We need a sterile, single-use cap with tubing for the side arm of our big plastic spinner flasks. Today the cell culture people open the flask every time they feed or harvest, and we lose batches to contamination. This should replace the plain screw cap and let them pump liquid in or out through a flexible line while the flask breathes clean air (0.2 micron). Figure 20,000 sets a year at about 12 euros each to build, bagged and irradiated.

The arm has a GL45 neck to DIN 168: bore 30 mm, parallel for the first 50, rim 42 across, 24 from rim to shoulder. It leans 65 degrees from upright, and the flask floor is 220 mm straight down from the middle of its mouth. Leave no more than 15 mm of liquid behind. The pick-up end has to stay where it was aimed while the cap is closed, by gloved hand and without tools. The stirrer drive sits right beside the arm, so whatever gets gripped and turned must stay under 60 mm across. The arm is thin, so keep the set under 70 g. The stirrer is off during pumping.

Give them at least half a metre of line, 6.35 mm outside and 3.2 bore, because that's what our pump heads and tube welders take. It goes onto bags with female Luer locks (ISO 80369-7) and stays closed until then. Cells on carriers clump, so no liquid passage under 2 mm. Flow is up to 200 ml a minute. Some labs will push a suction hose of 4 mm bore on the air side. It has to hold 0.35 bar, work from 4 to 40 °C, and no tube may come off with a 15 N tug. It gets 25 to 40 kGy of gamma and a wipe with 70% ethanol, and is never autoclaved.

**Design reasoning**

**A tip that must not sweep**

The flask settles the layout. A tube that enters along an arm leaning 65° and then turns plumb ends far to the side of the neck's axis, about 165 mm here. If the ports were fixed in the screw cap, the two turns of closing would drag the tip round that radius twice and wind up the line. So I split the cap: a screw ring turns, and a port insert stays still inside it. The ring is 54 across, and both ports pass through its 33 opening.

The insert could be a hard plate with barbs and a separate gasket. That puts more joints in the liquid path, and a barb inside a 3.2 bore narrows it to about 2.2 each time. I choose one soft TPE moulding, formed round its tubes, which is also the gasket. The liquid port is central and the vent sits 10 to one side, which leaves 1.3 of TPE between the two tubes.

**Sealing on the neck**

The insert's plug, 29.6 across, finds the 30 bore. A round lip, 0.6 high on a 38 circle, lands on the rim under a 3 thick flange. The top 0.8 of the flange is a hard PP washer, on which the ring slips while the lip grips the rim. Pressing the lip flat squeezes the 2.8 of TPE by 21%. For a cap of this size I take 1.9 N m of closing torque. With friction of 0.3 at the thread (radius 22) and 0.2 on the washer (radius 18.4), the clamp force is 1,900 / (0.3 × 22 + 0.2 × 18.4 + 0.64) = about 174 N. At 0.35 bar the pressure inside the lip pushes back with 0.035 × 1,134 mm² = 40 N, so the lip stays shut when new; the force left once the TPE has relaxed has to be measured. The skirt ends 20 below the rim, 4 short of the shoulder.

A bead in the ring, 41 across, reaches 0.5 a side under the insert's 42 flange. Undoing the ring therefore lifts the insert too. The flange has 0.2 of play a side to turn in. The washer is only 40.4 across, so that it passes the bead when the ring is snapped on. The ring is HDPE, because the mould's core strips off this bead and stretches it by 0.7 on a radius of 20.5, or 3.4%.

**Reaching the floor**

The simplest dip tube is more of the soft line. But with a modulus of 5 MPa, 150 mm of it moves some 60 mm under a side force of 0.02 N, so it would not stay aimed. Polypropylene of the same section moves about 0.2 mm. Steel would be stiffer still, but 3,590 mm³ of it weighs 28 g against 3 g, and takes the set to about 79 g. The dip tube is PP, 152 long.

A rigid elbow would not give way if the tip met a wall on the way in, so the bend is soft. It is an 11 × 6 TPE tube, 8.8 times as stiff in bending as the line's section. With 87 of it free, on average 186 above the tip, 0.02 N still swings the tip by 0.02 × 87 × 186² / (5 × 655) = 18 mm. I allow for that only during pumping, when the stirrer is off; with the stirrer running it stays open. The bend stays straight until 38 below the rim, so that 50 down, where the arm's bore ends, it still has about 8 of clearance. Then it turns 65° at a radius of 45. The tip ends 143 along the arm and 165 across it: 143 cos 65° + 165 sin 65° = 210 mm straight down, 10 above the floor.

The dip tube is pushed 13 into the bend's tight bore, and a TPE coupling is moulded over the joint. This joint stands above the liquid once the flask is partly emptied, and a leak there would draw air instead.

**Line and connector**

The line is 617 long. Silicone would pump well but does not melt, so a heat welder cannot join it; TPE does. It butts against the insert's stem, and a moulded root sleeve joins the two. The sleeve steps from 9.2 to 8 across, so the bending spreads along it.

At the far end a PP connector carries the male Luer lock and a barb with a 4.0 crest. A plain barb would rely on the line's own stretch. I add a collar whose 6.0 throat sits behind the crest: a pull on the line drags the throat toward the crest and tightens the grip. The connector's 2.2 bore is the narrowest point of the liquid path. A female Luer cap closes it, wedging 5.8 onto the cone.

At 200 ml/min, about 0.8 m of 3.2 bore costs 1.3 kPa per metre, or 0.01 bar, so the pump hardly notices it.

**Breathing**

The membrane has to repel water, so that a splash does not pass, and it has to survive gamma. PTFE is badly weakened by radiation, so I take hydrophobic PVDF, 0.2 micron, as a bought 22 disc. It is heat-sealed on a raised land in a 25 filter shell. Twelve ribs on each side carry it and leave 2.5 cm² open, which means 80 ml/min through each square centimetre. The filter sits on a short length of the line's own tube. With no collar here, its barb has three crests of 4.1. The outer spigot has a 4.8 crest for the 4 bore hose.

**Making 20,000 a year for 12 euros**

The cost aim rules out machining. Seven hard pieces (ring, washer, connector, cap, collar and two filter shells) at two minutes each and 60 euros an hour would cost 14 euros. Seven moulds for them at a guessed 15,000 euros each, spread over 100,000 sets, add 1.05. So everything but the tubes and the membrane is injection moulded. Line, vent and dip tube share one section, and only the membrane is bought finished.

Moulding shapes the pieces. The ring's groove, 42.4, is narrower than its thread's 42.6 crests, so the core can unscrew past them, and notches in its mouth hold it meanwhile. The slides that form the barbs end at the leading crest, so no seam crosses the face that seals. The Luer thread climbs 5 a turn on a diameter of 8; a loose sleeve forms it and is unscrewed by hand. The filter cover is 0.3 a side tight in its base for an ultrasonic shear weld, and its brim stops it 0.2 clear of the membrane.

**Order of assembly**

In a cleanroom the membrane is sealed into its base and the cover welded on. The insert is moulded round the inner bend and vent tube and onto the washer, and the ring is snapped over it. The root sleeve is moulded over stem and line on a bent mandrel, which is drawn out through the inner bend; only then can the dip tube go in and the coupling be moulded. The collar waits on the line while the connector is pressed in, and is then pushed home. Cap and filter follow, then a flow and pressure test, bagging and irradiation.

**Check against the brief**

Neck: met, with the GL45 thread, 0.2 a side round the plug and 4 above the shoulder. Liquid left: met, 10 mm with the tip aimed straight down, and still under 15 when it is aimed 14° off. Turned part: met, 54 mm. Mass: met, about 54 g. Line: met, 617 mm of 6.35 × 3.2. Luer lock, closed until use: met, to the standard's sizes. Narrowest liquid passage: met, 2.2 mm. Clean air: the membrane is rated 0.2 micron; its heat seal is to be tested. Suction hose: the crest stretches it by 20%; its hold is to be tested.

Aim during closing: to be tested. In the last part of a turn the ring would rub a bare TPE flange at a radius of 18.8 while the lip holds it at 19, a margin of 1%, and the soft stem twists too easily for a steadying hand to add much. Hence the washer. With friction of 0.2 on it the ring drags the insert round with 0.2 × 18.4 × 174 = 640 N mm, while the lip, at 0.3, holds up to 0.3 × 19 × 174 = 990 N mm, 1.5 times as much. Both frictions are assumed and have to be measured, the lip's on a wet rim too. Gloved closing: to be tested; it takes 1,900 / 26 = 73 N at the ribs. Flow: the liquid side is worked out above, the membrane's pressure drop is to be tested. 0.35 bar: to be tested; I estimate that the insert's centre bulges about 1 mm.

15 N tug: to be tested. The line sees 15 / 23.6 mm² = 0.6 MPa and the barbs about 2.5 MPa. The filter's barb is the weak one, at an estimated 18 N in the widest tube; it has to be pulled at 40 °C too, where the tube is softer, and needs a collar like the line's if it slips. Temperature, gamma and ethanol: resins chosen for them, to be tested after irradiation. Sterility: the dose is to be validated on the bagged set. Cost: not costed; moulding, the shared tube section and the single bought piece serve it, but resin, moulding, handwork, bagging and irradiation have to be priced against the 12 euros before release.

Some weak spots stay open. No valve stops a siphon, and the model has no clamp yet: until one is added, the user has to pinch, raise or cap the line. A flooded filter stalls the flow. During filling I can't accept that, because the pump pushes on and could burst the flask or blow a joint: the bag's label, not drawn yet, must therefore allow filling only by a pump with a pressure cut-out, set to 0.25 bar, and the buyer has to be asked whether the labs have such pumps. That leaves 0.1 bar for a pump that stands up to 1 m above the flask. What the flask itself bears, under the pump's suction too, has to be tested before release, and the label's limit lowered if it is less, and one for suction added if the flask needs it. The soft bend lets the tip sway if the stirrer runs: the buyer has to say how near the stirrer comes, and the bend must be stiffened if the tip can reach it. The Luer thread's loose sleeve costs handwork on every connector.

design.py (build123d, millimetres) builds the pieces and their assembly, and ends with product, the parts list, where each made piece names the folder of its shop programs. Its other words: bodies: what moves as one, the first standing still; joins: how the copies of a body hold; joints: a tree, each at 0 in the pose drawn; holds_by: the pair that keeps a setting, or hand, or load; flexible: thin and springy; stops: copies that meet at the end of a range; order: each copy with the way it comes from, and how far; show: about six seconds of the product at work; stands: false if it is held, hung or bolted down; comes_out: pulls right out; tube: a soft hose that may be pinched shut; yearly: how many are made in a year; spec: the ratings, loads, sizes and flows of such a product; lead: screwed in along its way.

FILE: design.py
"""GL45 single-use aseptic transfer cap for the side arm of a spinner flask: screw ring, two-port insert, angled dip tube, capped Luer line and vent filter."""

from math import radians, tan

from build123d import *


DRAFT = tan(radians(1))
PLAY = 0.2
STANDING = (Align.CENTER, Align.CENTER, Align.MIN)

# Screw ring, z from its mouth
RING_R, RING_H, OPENING_R, SHOULDER_R, SHOULDER_Z = 27, 25, 16.5, 22.5, 24.6
BAND_R, BAND_H, LEDGE_TOP, SKIRT_R = 26.2, 4.5, 6, 25.8
RIBS, RIB_W, RIB_H, RIB_END_W, RIB_END_H, RIB_TOP = 44, 2, 1, 1.7, 0.5, 23.3
GL45_D, GL45_PITCH, THREAD_FROM, THREAD_TO, CEILING, MOUTH_LEAD = 45.3, 4, 9.5, 19, 23, 0.8  # GL45 cap to DIN 168
BEAD_R, BEAD_Z, BEAD_LAND = 20.5, 20.8, 0.2  # keeps the insert captive, and stands above the neck's rim
GROOVE_R, GROOVE_Z = 21.2, 21.5  # narrower than the thread's crests (42.6 across), so that the core unscrews through them
NOTCHES, NOTCH_X, NOTCH_W, NOTCH_L, NOTCH_H = 18, 24.6, 1, 2.5, 0.8  # in the mouth; they hold the ring while its core unscrews

# Tubes: 1/4 x 1/8 inch for line, vent and dip tube, 11 x 6 for the inner bend, which grips the dip tube
TUBE_R, BORE_R, BEND_R, BEND_BORE_R = 6.35 / 2, 3.2 / 2, 5.5, 3
DIP_L, DIP_CHAMFER = 152, 0.5
DIP_IN = 13  # inside the inner bend, which it backs under the coupling and the land of its mould

# Tube runs: the first straight, then (twist, angle, radius, straight) for each bend
BEND_RUN = (40, [(0, 65, 45, 14)])
VENT_RUN = (12, [(0, 8, 15, 27), (-110, 18, 25, 9)])
LINE_RUN = (15, [(0, 33, 45, 0), (-33, 70, 59, 0), (-5, 16, 84, 10), (25, 88, 45, 10), (-3, 115, 42, 0),
                 (-3, 108, 52, 0), (12, 27, 69, 0), (-14, 85, 69, 0), (-3, 56, 56, 20)])

# Port insert, z from its sealing face
RIDGE_A, RIDGE_B, RIDGE_TOP, RIDGE_LEAN, RIDGE_ROUND = 16, 7, 8, 0.5, 2
FLARE_R, FLARE_Z, FLARE_TOP, FLARE_BLEND, STEM_TOP = 5.5, 6, 13, 10, 33
STEM_BEADS, STEM_BEAD_R, STEM_BEAD_H = (18, 21.5), 0.8, 0.2
VENT_X, BOSS_R, BOSS_TOP_R, BOSS_TOP = 10, 5.7, 4.8, 9
FLANGE_R, FLANGE_T, WAIST_R, WAIST_TOP, FLANGE_STEP = GROOVE_R - PLAY, 3, BEAD_R - PLAY, 1.1, 1.6  # its edge steps out over the ring's bead
WASHER_R, WASHER_BORE_R, WASHER_T = BEAD_R - 0.3, OPENING_R - 0.3, 0.8  # hard top of the flange, on which the ring slips; it passes the ring's bead
LIP_X, LIP_R, LIP_H = 19, 0.9, 0.6  # round lip that the ring presses flat on the rim of a GL45 neck
PLUG_R, PLUG_H, PLUG_LEAD = 14.8, 3, 0.4  # solid: it centres in the neck's 30 bore, and stiffens the insert against pressure
BEND_TOP, FUNNEL_TOP = 2, 6  # the insert is moulded round the inner bend's end and round the vent tube
POCKET_X, POCKET_R, POCKET_TOP_R, POCKET_TOP = -10, 3, 2.2, 4  # cores out the ridge
SEAL_Z, WASHER_Z = CEILING - FLANGE_T, FLANGE_T - WASHER_T

# Sleeves moulded over the tube joints
COUPLING_R, COUPLING_L, COUPLING_LAP, HEEL_R, HEEL_L, NOSE_R, NOSE_L = 6.8, 17, 10, 6, 1.5, 4.5, 2
SLEEVE_R, SLEEVE_LAP, TAIL_R = 4.6, 8, 4

# Barb for tube of 3.2 bore
BARB_L, BARB_NECK, BARB_STEM_R, BARB_CREST_R, BARB_TIP_R = 8.5, 4.5, 1.8, 2, 1.55
VENT_CRESTS, VENT_CREST_R = (6, 4, 2), 2.05  # from the root of the filter's barb, which has no collar and holds by its crests alone
PASSAGE_R, PASSAGE_MOUTH_R = 1.1, 1.2

# Luer connector, z from its back face, and the collar behind it
BODY_R, BODY_L, BACK_R, FLUTE_Z, FLUTES, FLUTE_R = 6.5, 8.5, 6.3, 3, 36, 0.25
WING_R, WING_Z, WING_TIP_L, WING_FOOT, WING_T = 8.6, 5, 1.2, 1.6, 1.4
LUER_TAPER, CONE_TIP_D, CONE_PROUD, WEB = 0.06, 3.96, 2.2, 2.5  # male Luer to ISO 80369-7
LOCK_D, LOCK_CREST_D, LOCK_LEAD, LOCK_STARTS, LOCK_CREST_W, LOCK_FLANK = 8, 7, 5, 2, 0.3, 25  # Luer lock thread to ISO 80369-7
LOCK_FROM, LOCK_TO, LOCK_ROLL, LOCK_LEAD_IN = 2, 8.8, -12, 0.5  # each start runs from inside the web out through the collar's mouth
CONE_TIP = BODY_L + CONE_PROUD
COLLAR_R, COLLAR_L, COLLAR_BORE_R = 6.8, 11, 3.45
THROAT_R, THROAT_Z = 3, 3  # squeezes the line behind the barb's crest

# End cap, z from its mouth
CUP_R, CUP_TOP, CUP_WALL, CUP_FLOOR, CUP_RIB_R = 5.5, 10, 1.1, 7.2, 0.7
MOUTH_D, SOCKET_L, WEDGED = 4.29, 8, 5.8  # female Luer to ISO 80369-7, 0.02 tight on the cone
HUB_R, HUB_L, LUG_D, LUG_W, LUG_T = 3.25, 5.6, 7.78, 3, 1  # Luer lock hub and lugs
LUG_BEARS = 1.65  # from the mouth to the middle of the thread that bears on a lug

# Vent filter, z from the underside of its membrane
FILTER_R, FILTER_WALL, RIM_TOP, BRIM_T, RECESS_R = 12.5, 1.1, 1.8, 0.7, 10.1
HOOP_R, HOOP_W, HOOP_H, PIP_X, PIP_R = 8, 0.8, 0.5, 7, 0.9
SPIGOT_L, SPIGOT_ROOT_R, SPIGOT_NECK_R, SPIGOT_CREST_R, SPIGOT_TIP_R, SPIGOT_BARB = 10, 3, 2.2, 2.4, 2, 2  # takes hose of 4 bore
MEMBRANE_R, MEMBRANE_T, OPEN_R, LAND_R = 11, 0.15, 9.8, 10.6  # the membrane is heat-sealed on a raised land of the base
SHEAR, PILOT_R, PILOT_H, TRAP = 0.3, 11.1, 0.3, 0.3  # shear weld: tight by SHEAR a side above a pilot, with a flash trap under it
COVER_Z = MEMBRANE_T + PLAY  # the cover's brim stops on the base's rim, with its land and ribs clear of the membrane
DOME = 0.5  # the cover thickens toward its spigot
STOP_R, STOP_H = 2.6, 1  # hub under the base, against which the vent tube stops
PLENUM, SUPPORTS, SUPPORT_W, SUPPORT_FROM, SUPPORT_TO = 0.5, 12, 0.6, 3.2, 10.2  # ribs that carry the membrane
SEAT_R, SHELL = MEMBRANE_R + PLAY, PLENUM + FILTER_WALL

YAW, INSERT_ROLL, BEND_ROLL, LINE_ROLL, VENT_ROLL, LUER_ROLL, COVER_ROLL = 14, 76, 180, -143, -8, 48, 85
CAP_ROLL = 360 * (CONE_TIP - WEDGED + LUG_BEARS - LOCK_FROM) / LOCK_LEAD + LOCK_ROLL


def corners(section, *places):
    """The section's corners at these (r, z)."""
    return [section.vertices().sort_by_distance(place)[0] for place in places]


def centre_line(lead, bends):
    """A tube's centre line, which starts along z, and the place of its far end."""
    end = Pos(0, 0, lead)
    edges = [Edge.make_line((0, 0, 0), end.position)]
    for twist, angle, radius, straight in bends:
        bent = end * Rot(0, 0, twist) * Pos(radius, 0, 0) * Rot(0, angle, 0) * Pos(-radius, 0, 0)
        edges.append(Edge.make_tangent_arc(end.position, Plane(end).z_dir, bent.position))
        end = bent * Pos(0, 0, straight)
        if straight:
            edges.append(Edge.make_line(bent.position, end.position))
    return Wire(edges), end


def tube(run, outer=TUBE_R, inner=BORE_R):
    with BuildPart() as piece:
        with BuildSketch():
            Circle(outer)
            Circle(inner, mode=Mode.SUBTRACT)
        sweep(path=centre_line(*run)[0])
    return piece.part


def barb(root, crests=(BARB_NECK,), crest_r=BARB_CREST_R):
    """Outline of a barb that hangs from z = root, from its bore round to its root."""
    tip = root - BARB_L
    teeth = [(r, root - crest) for crest in crests for r in (crest_r, BARB_STEM_R)]
    return [(PASSAGE_MOUTH_R, tip), (BARB_TIP_R, tip), *teeth, (BARB_STEM_R, root)]


def lock_thread():
    """One start of the Luer lock thread; its root lies in the collar's wall."""
    crest, depth = LOCK_CREST_D / 2, (LOCK_D - LOCK_CREST_D) / 2 + 0.15
    at_crest, at_root = LOCK_CREST_W / 2, LOCK_CREST_W / 2 + depth * tan(radians(LOCK_FLANK))
    with BuildPart() as start:
        with BuildSketch(Plane.XZ):
            with Locations((crest, LOCK_FROM)):
                Polygon((0, at_crest), (0, -at_crest), (depth, -at_root), (depth, at_root), align=None)
        with BuildLine():
            Helix(LOCK_LEAD, LOCK_TO - LOCK_FROM, LOCK_D / 2, center=(0, 0, LOCK_FROM))
        sweep(is_frenet=True)
    return start.part


def supports():
    """Plan of the radial ribs in a filter shell."""
    with BuildSketch() as ribs:
        with PolarLocations((SUPPORT_FROM + SUPPORT_TO) / 2, SUPPORTS):
            SlotOverall(SUPPORT_TO - SUPPORT_FROM, SUPPORT_W)
    return ribs.sketch


def stem_r(z):
    return TUBE_R + (STEM_TOP - z) * DRAFT


def skirt_r(z):
    return SKIRT_R - (z - LEDGE_TOP) * DRAFT


def make_screw_ring():
    mouth_r = GL45_D / 2 + THREAD_FROM * DRAFT
    with BuildPart() as rib:
        for z, height, width in ((LEDGE_TOP, RIB_H, RIB_W), (RIB_TOP, RIB_END_H, RIB_END_W)):
            with BuildSketch(Plane.XY.offset(z)):
                with Locations((skirt_r(z) + height - RIB_H, 0)):
                    RectangleRounded(2 * RIB_H, width, 0.4)
        loft()
    with BuildPart() as ring:
        with BuildSketch(Plane.XZ) as section:
            Polygon((mouth_r + MOUTH_LEAD, 0), (BAND_R - BAND_H * DRAFT, 0), (BAND_R, BAND_H), (RING_R, BAND_H),
                    (RING_R - 0.1, LEDGE_TOP), (SKIRT_R, LEDGE_TOP), (skirt_r(SHOULDER_Z), SHOULDER_Z), (SHOULDER_R, RING_H),
                    (OPENING_R + 0.1, RING_H), (OPENING_R, CEILING), (GROOVE_R, CEILING), (GROOVE_R, GROOVE_Z),
                    (BEAD_R, BEAD_Z + BEAD_LAND), (BEAD_R, BEAD_Z), (GL45_D / 2, THREAD_TO), (GL45_D / 2, THREAD_FROM),
                    (mouth_r, MOUTH_LEAD), align=None)
            fillet(corners(section, (SKIRT_R, SHOULDER_Z)), 0.8)
            fillet(corners(section, (BAND_R, 0), (OPENING_R, RING_H), (GROOVE_R, CEILING)), 0.4)
        revolve(axis=Axis.Z)
        with PolarLocations(0, RIBS):
            add(rib.part)
        with PolarLocations(NOTCH_X, NOTCHES):
            Box(NOTCH_W, NOTCH_L, NOTCH_H, align=STANDING, mode=Mode.SUBTRACT)
    return ring.part


def make_port_insert():
    with BuildPart() as insert:
        # Flange, plug and sealing lip
        with BuildSketch(Plane.XZ) as section:
            Polygon((0, -PLUG_H), (PLUG_R - PLUG_LEAD, -PLUG_H), (PLUG_R, 0), (WAIST_R, 0), (WAIST_R, WAIST_TOP),
                    (FLANGE_R, FLANGE_STEP), (FLANGE_R, WASHER_Z), (WASHER_BORE_R, WASHER_Z), (WASHER_BORE_R, FLANGE_T),
                    (0, FLANGE_T), align=None)
            fillet(corners(section, (FLANGE_R, WASHER_Z), (PLUG_R, -PLUG_H)), 0.5)
            with Locations((LIP_X, LIP_R - LIP_H)):
                Circle(LIP_R)
        revolve(axis=Axis.Z)
        # Raised centre
        with BuildSketch(Plane.XY.offset(FLANGE_T)):
            Ellipse(RIDGE_A, RIDGE_B)
        with BuildSketch(Plane.XY.offset(RIDGE_TOP)):
            Ellipse(RIDGE_A - RIDGE_LEAN, RIDGE_B - RIDGE_LEAN)
        loft()
        fillet(insert.edges().group_by(Axis.Z)[-1], RIDGE_ROUND)
        # Flared and beaded stem, and the vent's boss
        with BuildSketch(Plane.XZ) as section:
            Polygon((0, FLARE_Z), (FLARE_R, FLARE_Z), (stem_r(FLARE_TOP), FLARE_TOP), (TUBE_R, STEM_TOP), (0, STEM_TOP), align=None)
            fillet(corners(section, (TUBE_R, FLARE_TOP)), FLARE_BLEND)
            with Locations([(stem_r(z) + STEM_BEAD_H - STEM_BEAD_R, z) for z in STEM_BEADS]):
                Circle(STEM_BEAD_R)
        revolve(axis=Axis.Z)
        with Locations((VENT_X, 0, FLANGE_T)):
            Cone(BOSS_R, BOSS_TOP_R, BOSS_TOP - FLANGE_T, align=STANDING)
        fillet(insert.edges().filter_by_position(Axis.Z, BOSS_TOP, BOSS_TOP).filter_by(GeomType.CIRCLE), 0.6)
        # The inner bend's end with the liquid's way on from it, the vent tube's room, and the pocket
        with BuildSketch(Plane.XZ):
            Polygon((0, -PLUG_H), (BEND_R, -PLUG_H), (BEND_R, BEND_TOP), (BEND_BORE_R, BEND_TOP), (BORE_R, FUNNEL_TOP),
                    (BORE_R, STEM_TOP), (0, STEM_TOP), align=None)
        revolve(axis=Axis.Z, mode=Mode.SUBTRACT)
        with Locations((VENT_X, 0, BOSS_TOP)):
            Hole(TUBE_R)
        with Locations((POCKET_X, 0, -PLUG_H)):
            Cone(POCKET_R, POCKET_TOP_R, PLUG_H + POCKET_TOP, align=STANDING, mode=Mode.SUBTRACT)
    return insert.part


def make_slip_washer():
    with BuildPart() as washer:
        with BuildSketch():
            Circle(WASHER_R)
            Circle(WASHER_BORE_R, mode=Mode.SUBTRACT)
        extrude(amount=WASHER_T)
    return washer.part


def make_inner_bend():
    return tube(BEND_RUN, BEND_R, BEND_BORE_R)


def make_dip_tube():
    with BuildPart() as dip:
        add(tube((DIP_L, [])))
        chamfer(dip.edges().filter_by(GeomType.CIRCLE).group_by(SortBy.RADIUS)[-1], DIP_CHAMFER)
    return dip.part


def make_vent_tube():
    return tube(VENT_RUN)


def make_transfer_line():
    return tube(LINE_RUN)


def make_dip_coupling():
    """z from the end of the inner bend toward the dip tube's tip."""
    front = COUPLING_L - COUPLING_LAP
    with BuildPart() as coupling:
        with BuildSketch(Plane.XZ) as section:
            Polygon((BEND_R, -COUPLING_LAP), (HEEL_R, -COUPLING_LAP), (COUPLING_R, HEEL_L - COUPLING_LAP), (COUPLING_R, front), (NOSE_R, front),
                    (NOSE_R, front + NOSE_L), (TUBE_R, front + NOSE_L), (TUBE_R, 0), (BEND_R, 0), align=None)
            fillet(corners(section, (COUPLING_R, HEEL_L - COUPLING_LAP), (COUPLING_R, front), (NOSE_R, front + NOSE_L)), 1)
        revolve(axis=Axis.Z)
    return coupling.part


def make_root_sleeve():
    """z from the butt joint of stem and line; its tail follows the line's first bend."""
    lead, bends = LINE_RUN
    _, angle, radius, _ = bends[0]
    with BuildPart() as sleeve:
        with BuildSketch(Plane.XZ) as section:
            Polygon((stem_r(STEM_TOP - SLEEVE_LAP), -SLEEVE_LAP), (SLEEVE_R, -SLEEVE_LAP), (SLEEVE_R, lead),
                    (TUBE_R, lead), (TUBE_R, 0), align=None)
            fillet(corners(section, (SLEEVE_R, -SLEEVE_LAP), (SLEEVE_R, lead)), 0.5)
        revolve(axis=Axis.Z)
        with BuildSketch(Plane.XY.offset(lead)):
            Circle(TAIL_R)
            Circle(TUBE_R, mode=Mode.SUBTRACT)
        revolve(axis=Axis((radius, 0, lead), (0, 1, 0)), revolution_arc=angle)
    return sleeve.part


def make_luer_connector():
    cone_root_r = (CONE_TIP_D + LUER_TAPER * (CONE_TIP - WEB)) / 2
    root, crest, wing_root = LOCK_D / 2, LOCK_CREST_D / 2, BODY_R - 0.6
    with BuildPart() as connector:
        with BuildSketch(Plane.XZ) as section:
            Polygon(*barb(0), (BACK_R - 0.1, 0), (BACK_R, FLUTE_Z), (BODY_R, FLUTE_Z), (BODY_R - 0.1, BODY_L),
                    (root, BODY_L), (root, WEB), (cone_root_r, WEB),
                    (CONE_TIP_D / 2, CONE_TIP), (PASSAGE_MOUTH_R, CONE_TIP), (PASSAGE_R, WEB), align=None)
            fillet(corners(section, (BARB_STEM_R, 0), (cone_root_r, WEB)), 0.3)
        revolve(axis=Axis.Z)
        # The lock thread, and the lead-in at which it runs out
        with PolarLocations(0, LOCK_STARTS, start_angle=LOCK_ROLL):
            add(lock_thread())
        with BuildSketch(Plane.XZ):
            Polygon((crest - 0.1, BODY_L - LOCK_LEAD_IN), (root + LOCK_LEAD_IN, BODY_L), (root + LOCK_LEAD_IN, CONE_TIP), (crest - 0.1, CONE_TIP), align=None)
        revolve(axis=Axis.Z, mode=Mode.SUBTRACT)
        # Fine flutes and two wings to grip
        with Locations((0, 0, FLUTE_Z)), PolarLocations(BODY_R + 0.1, FLUTES, start_angle=180 / FLUTES):
            Cone(FLUTE_R, FLUTE_R + 0.15, BODY_L - FLUTE_Z, align=STANDING, mode=Mode.SUBTRACT)
        with BuildSketch(Plane.XZ):
            Polygon((wing_root, WING_Z - WING_FOOT), (WING_R, WING_Z), (WING_R - 0.1, WING_Z + WING_TIP_L),
                    (wing_root, WING_Z + WING_TIP_L + WING_FOOT), align=None)
            mirror(about=Plane.YZ)
        extrude(amount=WING_T / 2, both=True)
    return connector.part


def make_collar():
    """z from the face that meets the connector."""
    with BuildPart() as collar:
        with BuildSketch(Plane.XZ) as section:
            Polygon((COLLAR_BORE_R, 0), (COLLAR_R, 0), (COLLAR_R - COLLAR_L * DRAFT, COLLAR_L), (COLLAR_BORE_R, COLLAR_L),
                    (COLLAR_BORE_R - 0.1, BARB_NECK), (THROAT_R, THROAT_Z), align=None)
            fillet(corners(section, (COLLAR_R, COLLAR_L), (THROAT_R, THROAT_Z)), 0.8)
        revolve(axis=Axis.Z)
    return collar.part


def make_end_cap():
    closed = SOCKET_L + CUP_WALL
    with BuildPart() as cap:
        with BuildSketch(Plane.XZ) as section:
            Polygon((MOUTH_D / 2, 0), (HUB_R, 0), (HUB_R, HUB_L), (CUP_R, HUB_L), (CUP_R - 0.1, CUP_TOP), (CUP_R - CUP_WALL, CUP_TOP),
                    (CUP_R - CUP_WALL - 0.1, CUP_FLOOR), (HUB_R - 0.2, CUP_FLOOR), (HUB_R - 0.3, closed), (0, closed), (0, SOCKET_L),
                    ((MOUTH_D - LUER_TAPER * SOCKET_L) / 2, SOCKET_L), align=None)
            fillet(corners(section, (CUP_R, CUP_TOP), (HUB_R, HUB_L), (HUB_R, CUP_FLOOR), (CUP_R - CUP_WALL, CUP_FLOOR)), 0.4)
        revolve(axis=Axis.Z)
        # Two lugs that ride in the lock thread
        with BuildSketch():
            Circle(LUG_D / 2)
            Rectangle(2 * LUG_D, LUG_W, mode=Mode.INTERSECT)
            Circle(HUB_R - 0.5, mode=Mode.SUBTRACT)
        extrude(amount=LUG_T)
        # Two grip ribs
        with Locations((0, 0, HUB_L)), PolarLocations(CUP_R - 0.1, 2, start_angle=90):
            Cone(CUP_RIB_R, CUP_RIB_R - 0.1, CUP_TOP - HUB_L, align=STANDING)
    return cap.part


def make_filter_base():
    with BuildPart() as base:
        with BuildSketch(Plane.XZ) as section:
            Polygon(*barb(-SHELL - STOP_H, VENT_CRESTS, VENT_CREST_R), (STOP_R, -SHELL - STOP_H), (STOP_R + 0.3, -SHELL), (FILTER_R - 0.1, -SHELL),
                    (FILTER_R, RIM_TOP), (SEAT_R, RIM_TOP), (SEAT_R, -TRAP), (LAND_R + 0.1, -TRAP), (LAND_R, 0),
                    (OPEN_R, 0), (OPEN_R, -PLENUM), (PASSAGE_R, -PLENUM), align=None)
            fillet(corners(section, (FILTER_R, -SHELL)), 1.2)
            fillet(corners(section, (BARB_STEM_R, -SHELL - STOP_H), (STOP_R, -SHELL)), 0.3)
        revolve(axis=Axis.Z)
        extrude(supports(), amount=-PLENUM)
    return base.part


def make_filter_cover():
    """z from its land, which faces the membrane."""
    brim, weld_r, tip = RIM_TOP - COVER_Z, SEAT_R + SHEAR, SHELL + SPIGOT_L
    crest = tip - SPIGOT_BARB
    with BuildPart() as cover:
        with BuildSketch(Plane.XZ) as section:
            Polygon((PASSAGE_R, PLENUM), (OPEN_R, PLENUM), (OPEN_R, 0), (PILOT_R, 0), (PILOT_R, PILOT_H), (weld_r, PILOT_H + weld_r - PILOT_R),
                    (weld_r, brim), (FILTER_R, brim), (FILTER_R, brim + BRIM_T), (RECESS_R + 0.3, brim + BRIM_T), (RECESS_R, SHELL),
                    (HOOP_R, SHELL), (SPIGOT_ROOT_R, SHELL + DOME), (SPIGOT_NECK_R, crest - 0.2), (SPIGOT_CREST_R, crest),
                    (SPIGOT_TIP_R, tip), (PASSAGE_MOUTH_R + 0.1, tip), align=None)
            fillet(corners(section, (FILTER_R, brim + BRIM_T), (SPIGOT_TIP_R, tip)), 0.3)
            fillet(corners(section, (SPIGOT_ROOT_R, SHELL + DOME)), 0.8)
            # Stiffening hoop
            with Locations((HOOP_R, SHELL)):
                Trapezoid(HOOP_W, HOOP_H, 75, align=(Align.CENTER, Align.MIN))
        revolve(axis=Axis.Z)
        extrude(supports(), amount=PLENUM)
        with Locations((PIP_X, 0, SHELL)):
            Cone(PIP_R, PIP_R - 0.2, HOOP_H - 0.1, align=STANDING)
    return cover.part


def make_membrane():
    with BuildPart() as membrane:
        Cylinder(MEMBRANE_R, MEMBRANE_T, align=STANDING)
    return membrane.part


AT_RING = Pos(0, 0, RING_R) * Rot(0, 0, YAW) * Rot(90, 0, 0)
AT_SEAL = AT_RING * Pos(0, 0, SEAL_Z)
AT_INSERT = AT_SEAL * Rot(0, 0, INSERT_ROLL)
AT_BEND = AT_SEAL * Pos(0, 0, BEND_TOP) * Rot(0, 0, BEND_ROLL) * Rot(180, 0, 0)
AT_COUPLING = AT_BEND * centre_line(*BEND_RUN)[1]
AT_DIP = AT_COUPLING * Pos(0, 0, -DIP_IN)
AT_LINE = AT_SEAL * Pos(0, 0, STEM_TOP) * Rot(0, 0, LINE_ROLL)
AT_LUER = AT_LINE * centre_line(*LINE_RUN)[1] * Rot(0, 0, LUER_ROLL)
AT_CAP = AT_LUER * Pos(0, 0, CONE_TIP - WEDGED) * Rot(0, 0, CAP_ROLL)
AT_VENT = AT_INSERT * Pos(VENT_X, 0, -PLUG_H) * Rot(0, 0, VENT_ROLL)
AT_FILTER = AT_VENT * centre_line(*VENT_RUN)[1] * Pos(0, 0, SHELL + STOP_H)
AT_COVER = AT_FILTER * Pos(0, 0, COVER_Z) * Rot(0, 0, COVER_ROLL)

if __name__ == "__main__":
    assembly = Compound(children=[
        AT_RING * make_screw_ring(),  # Screw ring-1
        AT_INSERT * make_port_insert(),  # Port insert-1
        AT_SEAL * Pos(0, 0, WASHER_Z) * make_slip_washer(),  # Slip washer-1
        AT_BEND * make_inner_bend(),  # Inner bend-1
        AT_COUPLING * make_dip_coupling(),  # Dip coupling-1
        AT_DIP * make_dip_tube(),  # Dip tube-1
        AT_LINE * make_root_sleeve(),  # Root sleeve-1
        AT_LINE * make_transfer_line(),  # Transfer line-1
        AT_LUER * Rot(180, 0, 0) * make_collar(),  # Collar-1
        AT_LUER * make_luer_connector(),  # Luer connector-1
        AT_CAP * make_end_cap(),  # End cap-1
        AT_VENT * make_vent_tube(),  # Vent tube-1
        AT_FILTER * make_filter_base(),  # Filter base-1
        AT_FILTER * make_membrane(),  # Membrane-1
        AT_COVER * make_filter_cover(),  # Filter cover-1
    ])


def point(place, x=0, z=0):
    return list((place * Pos(x, 0, z)).position)


def way(place):
    return list(Plane(place).z_dir)


RING_THREAD = {"male": False, "d": GL45_D, "pitch": GL45_PITCH, "from": [0, 0, THREAD_FROM], "to": [0, 0, THREAD_TO]}
LUGS_FREE, CAP_OFF = 165, 450  # degrees; past the first the lugs have left the thread, and the cap is pulled straight off the cone, not turned
RING_TURN = 720  # the neck's thread starts 2.5 under its rim
LIP_LANDS = RING_TURN - 360 * LIP_H / GL45_PITCH
BY_RING = {"grip": "Screw ring-1", "at": point(AT_RING, SKIRT_R, (LEDGE_TOP + RIB_TOP) / 2)}
ON_NECK = {"mate": "GL45 neck", **BY_RING, "hold": "Port insert-1", "by": [["Screw ring-1", "Slip washer-1"], "thread friction"]}
BY_CAP = {"joint": "luer", "grip": "End cap-1", "at": point(AT_CAP, CUP_R, (HUB_L + CUP_TOP) / 2), "hold": "Luer connector-1",
          "by": [["End cap-1", "Luer connector-1"]]}
MILKY, CLEAR = "translucent white plastic", "clear"

product = {
    "name": "GL45 aseptic transfer cap with tubing",
    "yearly": 20000,
    "stands": False,  # in use it is held, or screwed on a flask
    "pieces": {  # the resins are medical grades that bear gamma sterilising
        "Screw ring": {"folder": "screw_ring", "material": "HDPE", "finish": "#fb5a1e plastic", "threads": [RING_THREAD]},
        "Port insert": {"folder": "port_insert", "material": "TPE", "finish": "#f3e6da plastic"},
        "Slip washer": {"folder": "slip_washer", "material": "PP medical", "finish": MILKY},
        "Inner bend": {"folder": "inner_bend", "material": "TPE", "finish": MILKY},
        "Dip coupling": {"folder": "dip_coupling", "material": "TPE", "finish": MILKY},
        "Dip tube": {"folder": "dip_tube", "material": "PP medical", "finish": MILKY},
        "Root sleeve": {"folder": "root_sleeve", "material": "TPE", "finish": MILKY},
        "Transfer line": {"folder": "transfer_line", "material": "TPE", "finish": MILKY, "flexible": True, "tube": 2 * TUBE_R},
        "Collar": {"folder": "collar", "material": "PP medical", "finish": "#0b7cc1 plastic"},
        "Luer connector": {"folder": "luer_connector", "material": "PP medical", "finish": CLEAR},
        "End cap": {"folder": "end_cap", "material": "PP medical", "finish": CLEAR},
        "Vent tube": {"folder": "vent_tube", "material": "TPE", "finish": MILKY, "flexible": True, "tube": 2 * TUBE_R},
        "Filter base": {"folder": "filter_base", "material": "PP medical", "finish": CLEAR},
        "Membrane": {"bought": "hydrophobic PVDF filter membrane, 0.2 micron, disc 22", "material": "PVDF", "finish": "white plastic", "grams": 0.04},
        "Filter cover": {"folder": "filter_cover", "material": "PP medical", "finish": CLEAR},
    },
    "bodies": {"tube set": ["Port insert-1"], "ring": ["Screw ring-1"], "end cap": ["End cap-1"]},
    "joins": [
        ["Port insert-1", "Inner bend-1", "overmould"],
        ["Port insert-1", "Vent tube-1", "overmould"],
        ["Port insert-1", "Slip washer-1", "overmould"],
        ["Dip tube-1", "Inner bend-1", "press"],
        ["Dip coupling-1", "Inner bend-1", "overmould"],
        ["Dip coupling-1", "Dip tube-1", "overmould"],
        ["Root sleeve-1", "Port insert-1", "overmould"],
        ["Root sleeve-1", "Transfer line-1", "overmould"],
        ["Luer connector-1", "Transfer line-1", "press"],
        ["Collar-1", "Transfer line-1", "press"],
        ["Filter base-1", "Vent tube-1", "press"],
        ["Membrane-1", "Filter base-1", "weld"],  # heat-sealed all round: the land melts into the membrane's pores
        ["Filter cover-1", "Filter base-1", "weld"],  # ultrasonic
    ],
    "joints": [
        {"name": "swivel", "type": "hinge", "on": "tube set", "moves": "ring", "at": point(AT_SEAL), "axis": way(AT_RING)},
        {"name": "luer", "type": "screw", "on": "tube set", "moves": "end cap", "at": point(AT_CAP), "axis": way(AT_LUER),
         "pitch": LOCK_LEAD, "range": [0, CAP_OFF], "comes_out": True, "holds_by": ["End cap-1", "Luer connector-1"]},
    ],
    "stops": [{"joint": "luer", "at": 0, "between": ["End cap-1", "Luer connector-1"]}],
    "order": [
        {"put": ["Inner bend-1", "Vent tube-1"]},
        {"put": ["Port insert-1"], "from": way(AT_RING), "travel": 55},  # not put on, but moulded round them
        {"put": ["Slip washer-1"], "from": way(AT_RING), "travel": 55},  # not put on, but laid in the insert's mould
        {"put": ["Screw ring-1"], "from": way(AT_RING), "travel": 55},
        {"put": ["Transfer line-1"], "from": way(AT_LINE), "travel": 10},
        {"put": ["Root sleeve-1"], "from": [0, 0, 1], "travel": 20},  # not put on, but moulded in place
        {"put": ["Dip tube-1"], "from": way(AT_DIP), "travel": 15},
        {"put": ["Dip coupling-1"], "from": way(AT_DIP), "travel": DIP_L + COUPLING_L},  # not slid on, but moulded in place
        {"put": ["Collar-1"], "from": way(AT_LUER), "travel": 20},  # it waits further up the line, and is pushed home after the barb is in
        {"put": ["Luer connector-1"], "from": way(AT_LUER), "travel": 15},
        {"put": ["End cap-1"], "from": way(AT_LUER), "travel": 8, "lead": LOCK_LEAD, "at": point(AT_CAP)},
        {"group": "filter", "steps": [
            {"put": ["Filter base-1"]},
            {"put": ["Membrane-1"], "from": way(AT_FILTER), "travel": 10},
            {"put": ["Filter cover-1"], "from": way(AT_FILTER), "travel": 10}]},
        {"put": ["@filter"], "from": way(AT_FILTER), "travel": 15},
    ],
    "show": [
        {"move": {"swivel": -360}, "seconds": 2},
        {"move": {"luer": CAP_OFF}, "seconds": 2},
        {"move": {"luer": 0}, "seconds": 2},
    ],
    "spec": {
        "mates": [["Screw ring-1", "GL45 cap"], ["Luer connector-1", "luer male lock"], ["End cap-1", "luer female lock"]],
        "wetted": ["Dip tube-1", "Dip coupling-1", "Inner bend-1", "Port insert-1", "Transfer line-1", "Luer connector-1", "End cap-1"],
        "meets": ["water", "ethanol"], "range_c": [4, 40], "bar": 0.35, "grams": 54,
        "flows": [
            {"of": "water", "bar": 0.35, "in": point(AT_DIP, z=DIP_L - 2), "out": point(AT_LUER, z=CONE_TIP - 1),
             "open": {"luer": CAP_OFF}, "bore": 2 * PASSAGE_R},
            {"of": "air", "bar": 0.35, "in": point(AT_COVER, z=SHELL + SPIGOT_L - 1), "out": point(AT_VENT, z=1)},
        ],
        "loads": [{"on": "Luer connector-1", "newtons": 15, "way": way(AT_LUER), "at": point(AT_LUER, z=FLUTE_Z)}],
        "acts": [
            {"act": "lift", "mate": "bench", "from": 0, "to": 170, **BY_RING, "by": ["weight"],
             "curve": [[0, 0], [5, 0.5], [170, 0.5]], "source": "worked"},
            {"act": "turn the ring to find the thread", "joint": "swivel", "from": 0, "to": -180, **BY_RING, "hold": "Port insert-1",
             "by": [["Screw ring-1", "Slip washer-1"]], "curve": [[0, 2], [-180, 2]], "source": "worked"},
            {"act": "screw cap close", "from": 0, "to": RING_TURN, **ON_NECK,
             "curve": [[0, 20], [LIP_LANDS, 60], [RING_TURN - 20, 900], [RING_TURN, 1900]], "source": "torque chart for 43 to 48 mm caps"},
            {"act": "luer lock open", "from": 0, "to": CAP_OFF, **BY_CAP,
             "curve": [[0, 0], [3, 60], [25, 3], [LUGS_FREE, 1], [CAP_OFF, 0]], "source": "worked"},
            {"act": "luer lock couple", "mate": "luer female lock", "from": 0, "to": LUGS_FREE, "grip": "Luer connector-1",
             "at": point(AT_LUER, WING_R, WING_Z), "by": ["wedging cones"],
             "curve": [[0, 1], [LUGS_FREE - 25, 3], [LUGS_FREE, 100]], "source": "worked, to the 0.1 N m of ISO 80369-7"},
            {"act": "hose on barb", "mate": "hose of 4 bore", "from": 0, "to": 8, "grip": "Filter base-1", "at": point(AT_FILTER, FILTER_R),
             "by": ["hose stretching over the barb"], "curve": [[0, 0], [SPIGOT_BARB, 16], [4, 14], [8, 25]], "source": "worked"},
            {"act": "luer lock close", "from": CAP_OFF, "to": 0, **BY_CAP,
             "curve": [[CAP_OFF, 0], [LUGS_FREE, 1], [25, 3], [0, 100]], "source": "worked, to the 0.1 N m of ISO 80369-7"},
            {"act": "screw cap open", "from": RING_TURN, "to": 0, **ON_NECK,
             "curve": [[RING_TURN, 1000], [RING_TURN - 20, 450], [LIP_LANDS, 60], [0, 20]], "source": "half the closing torque"},
        ],
    },
}
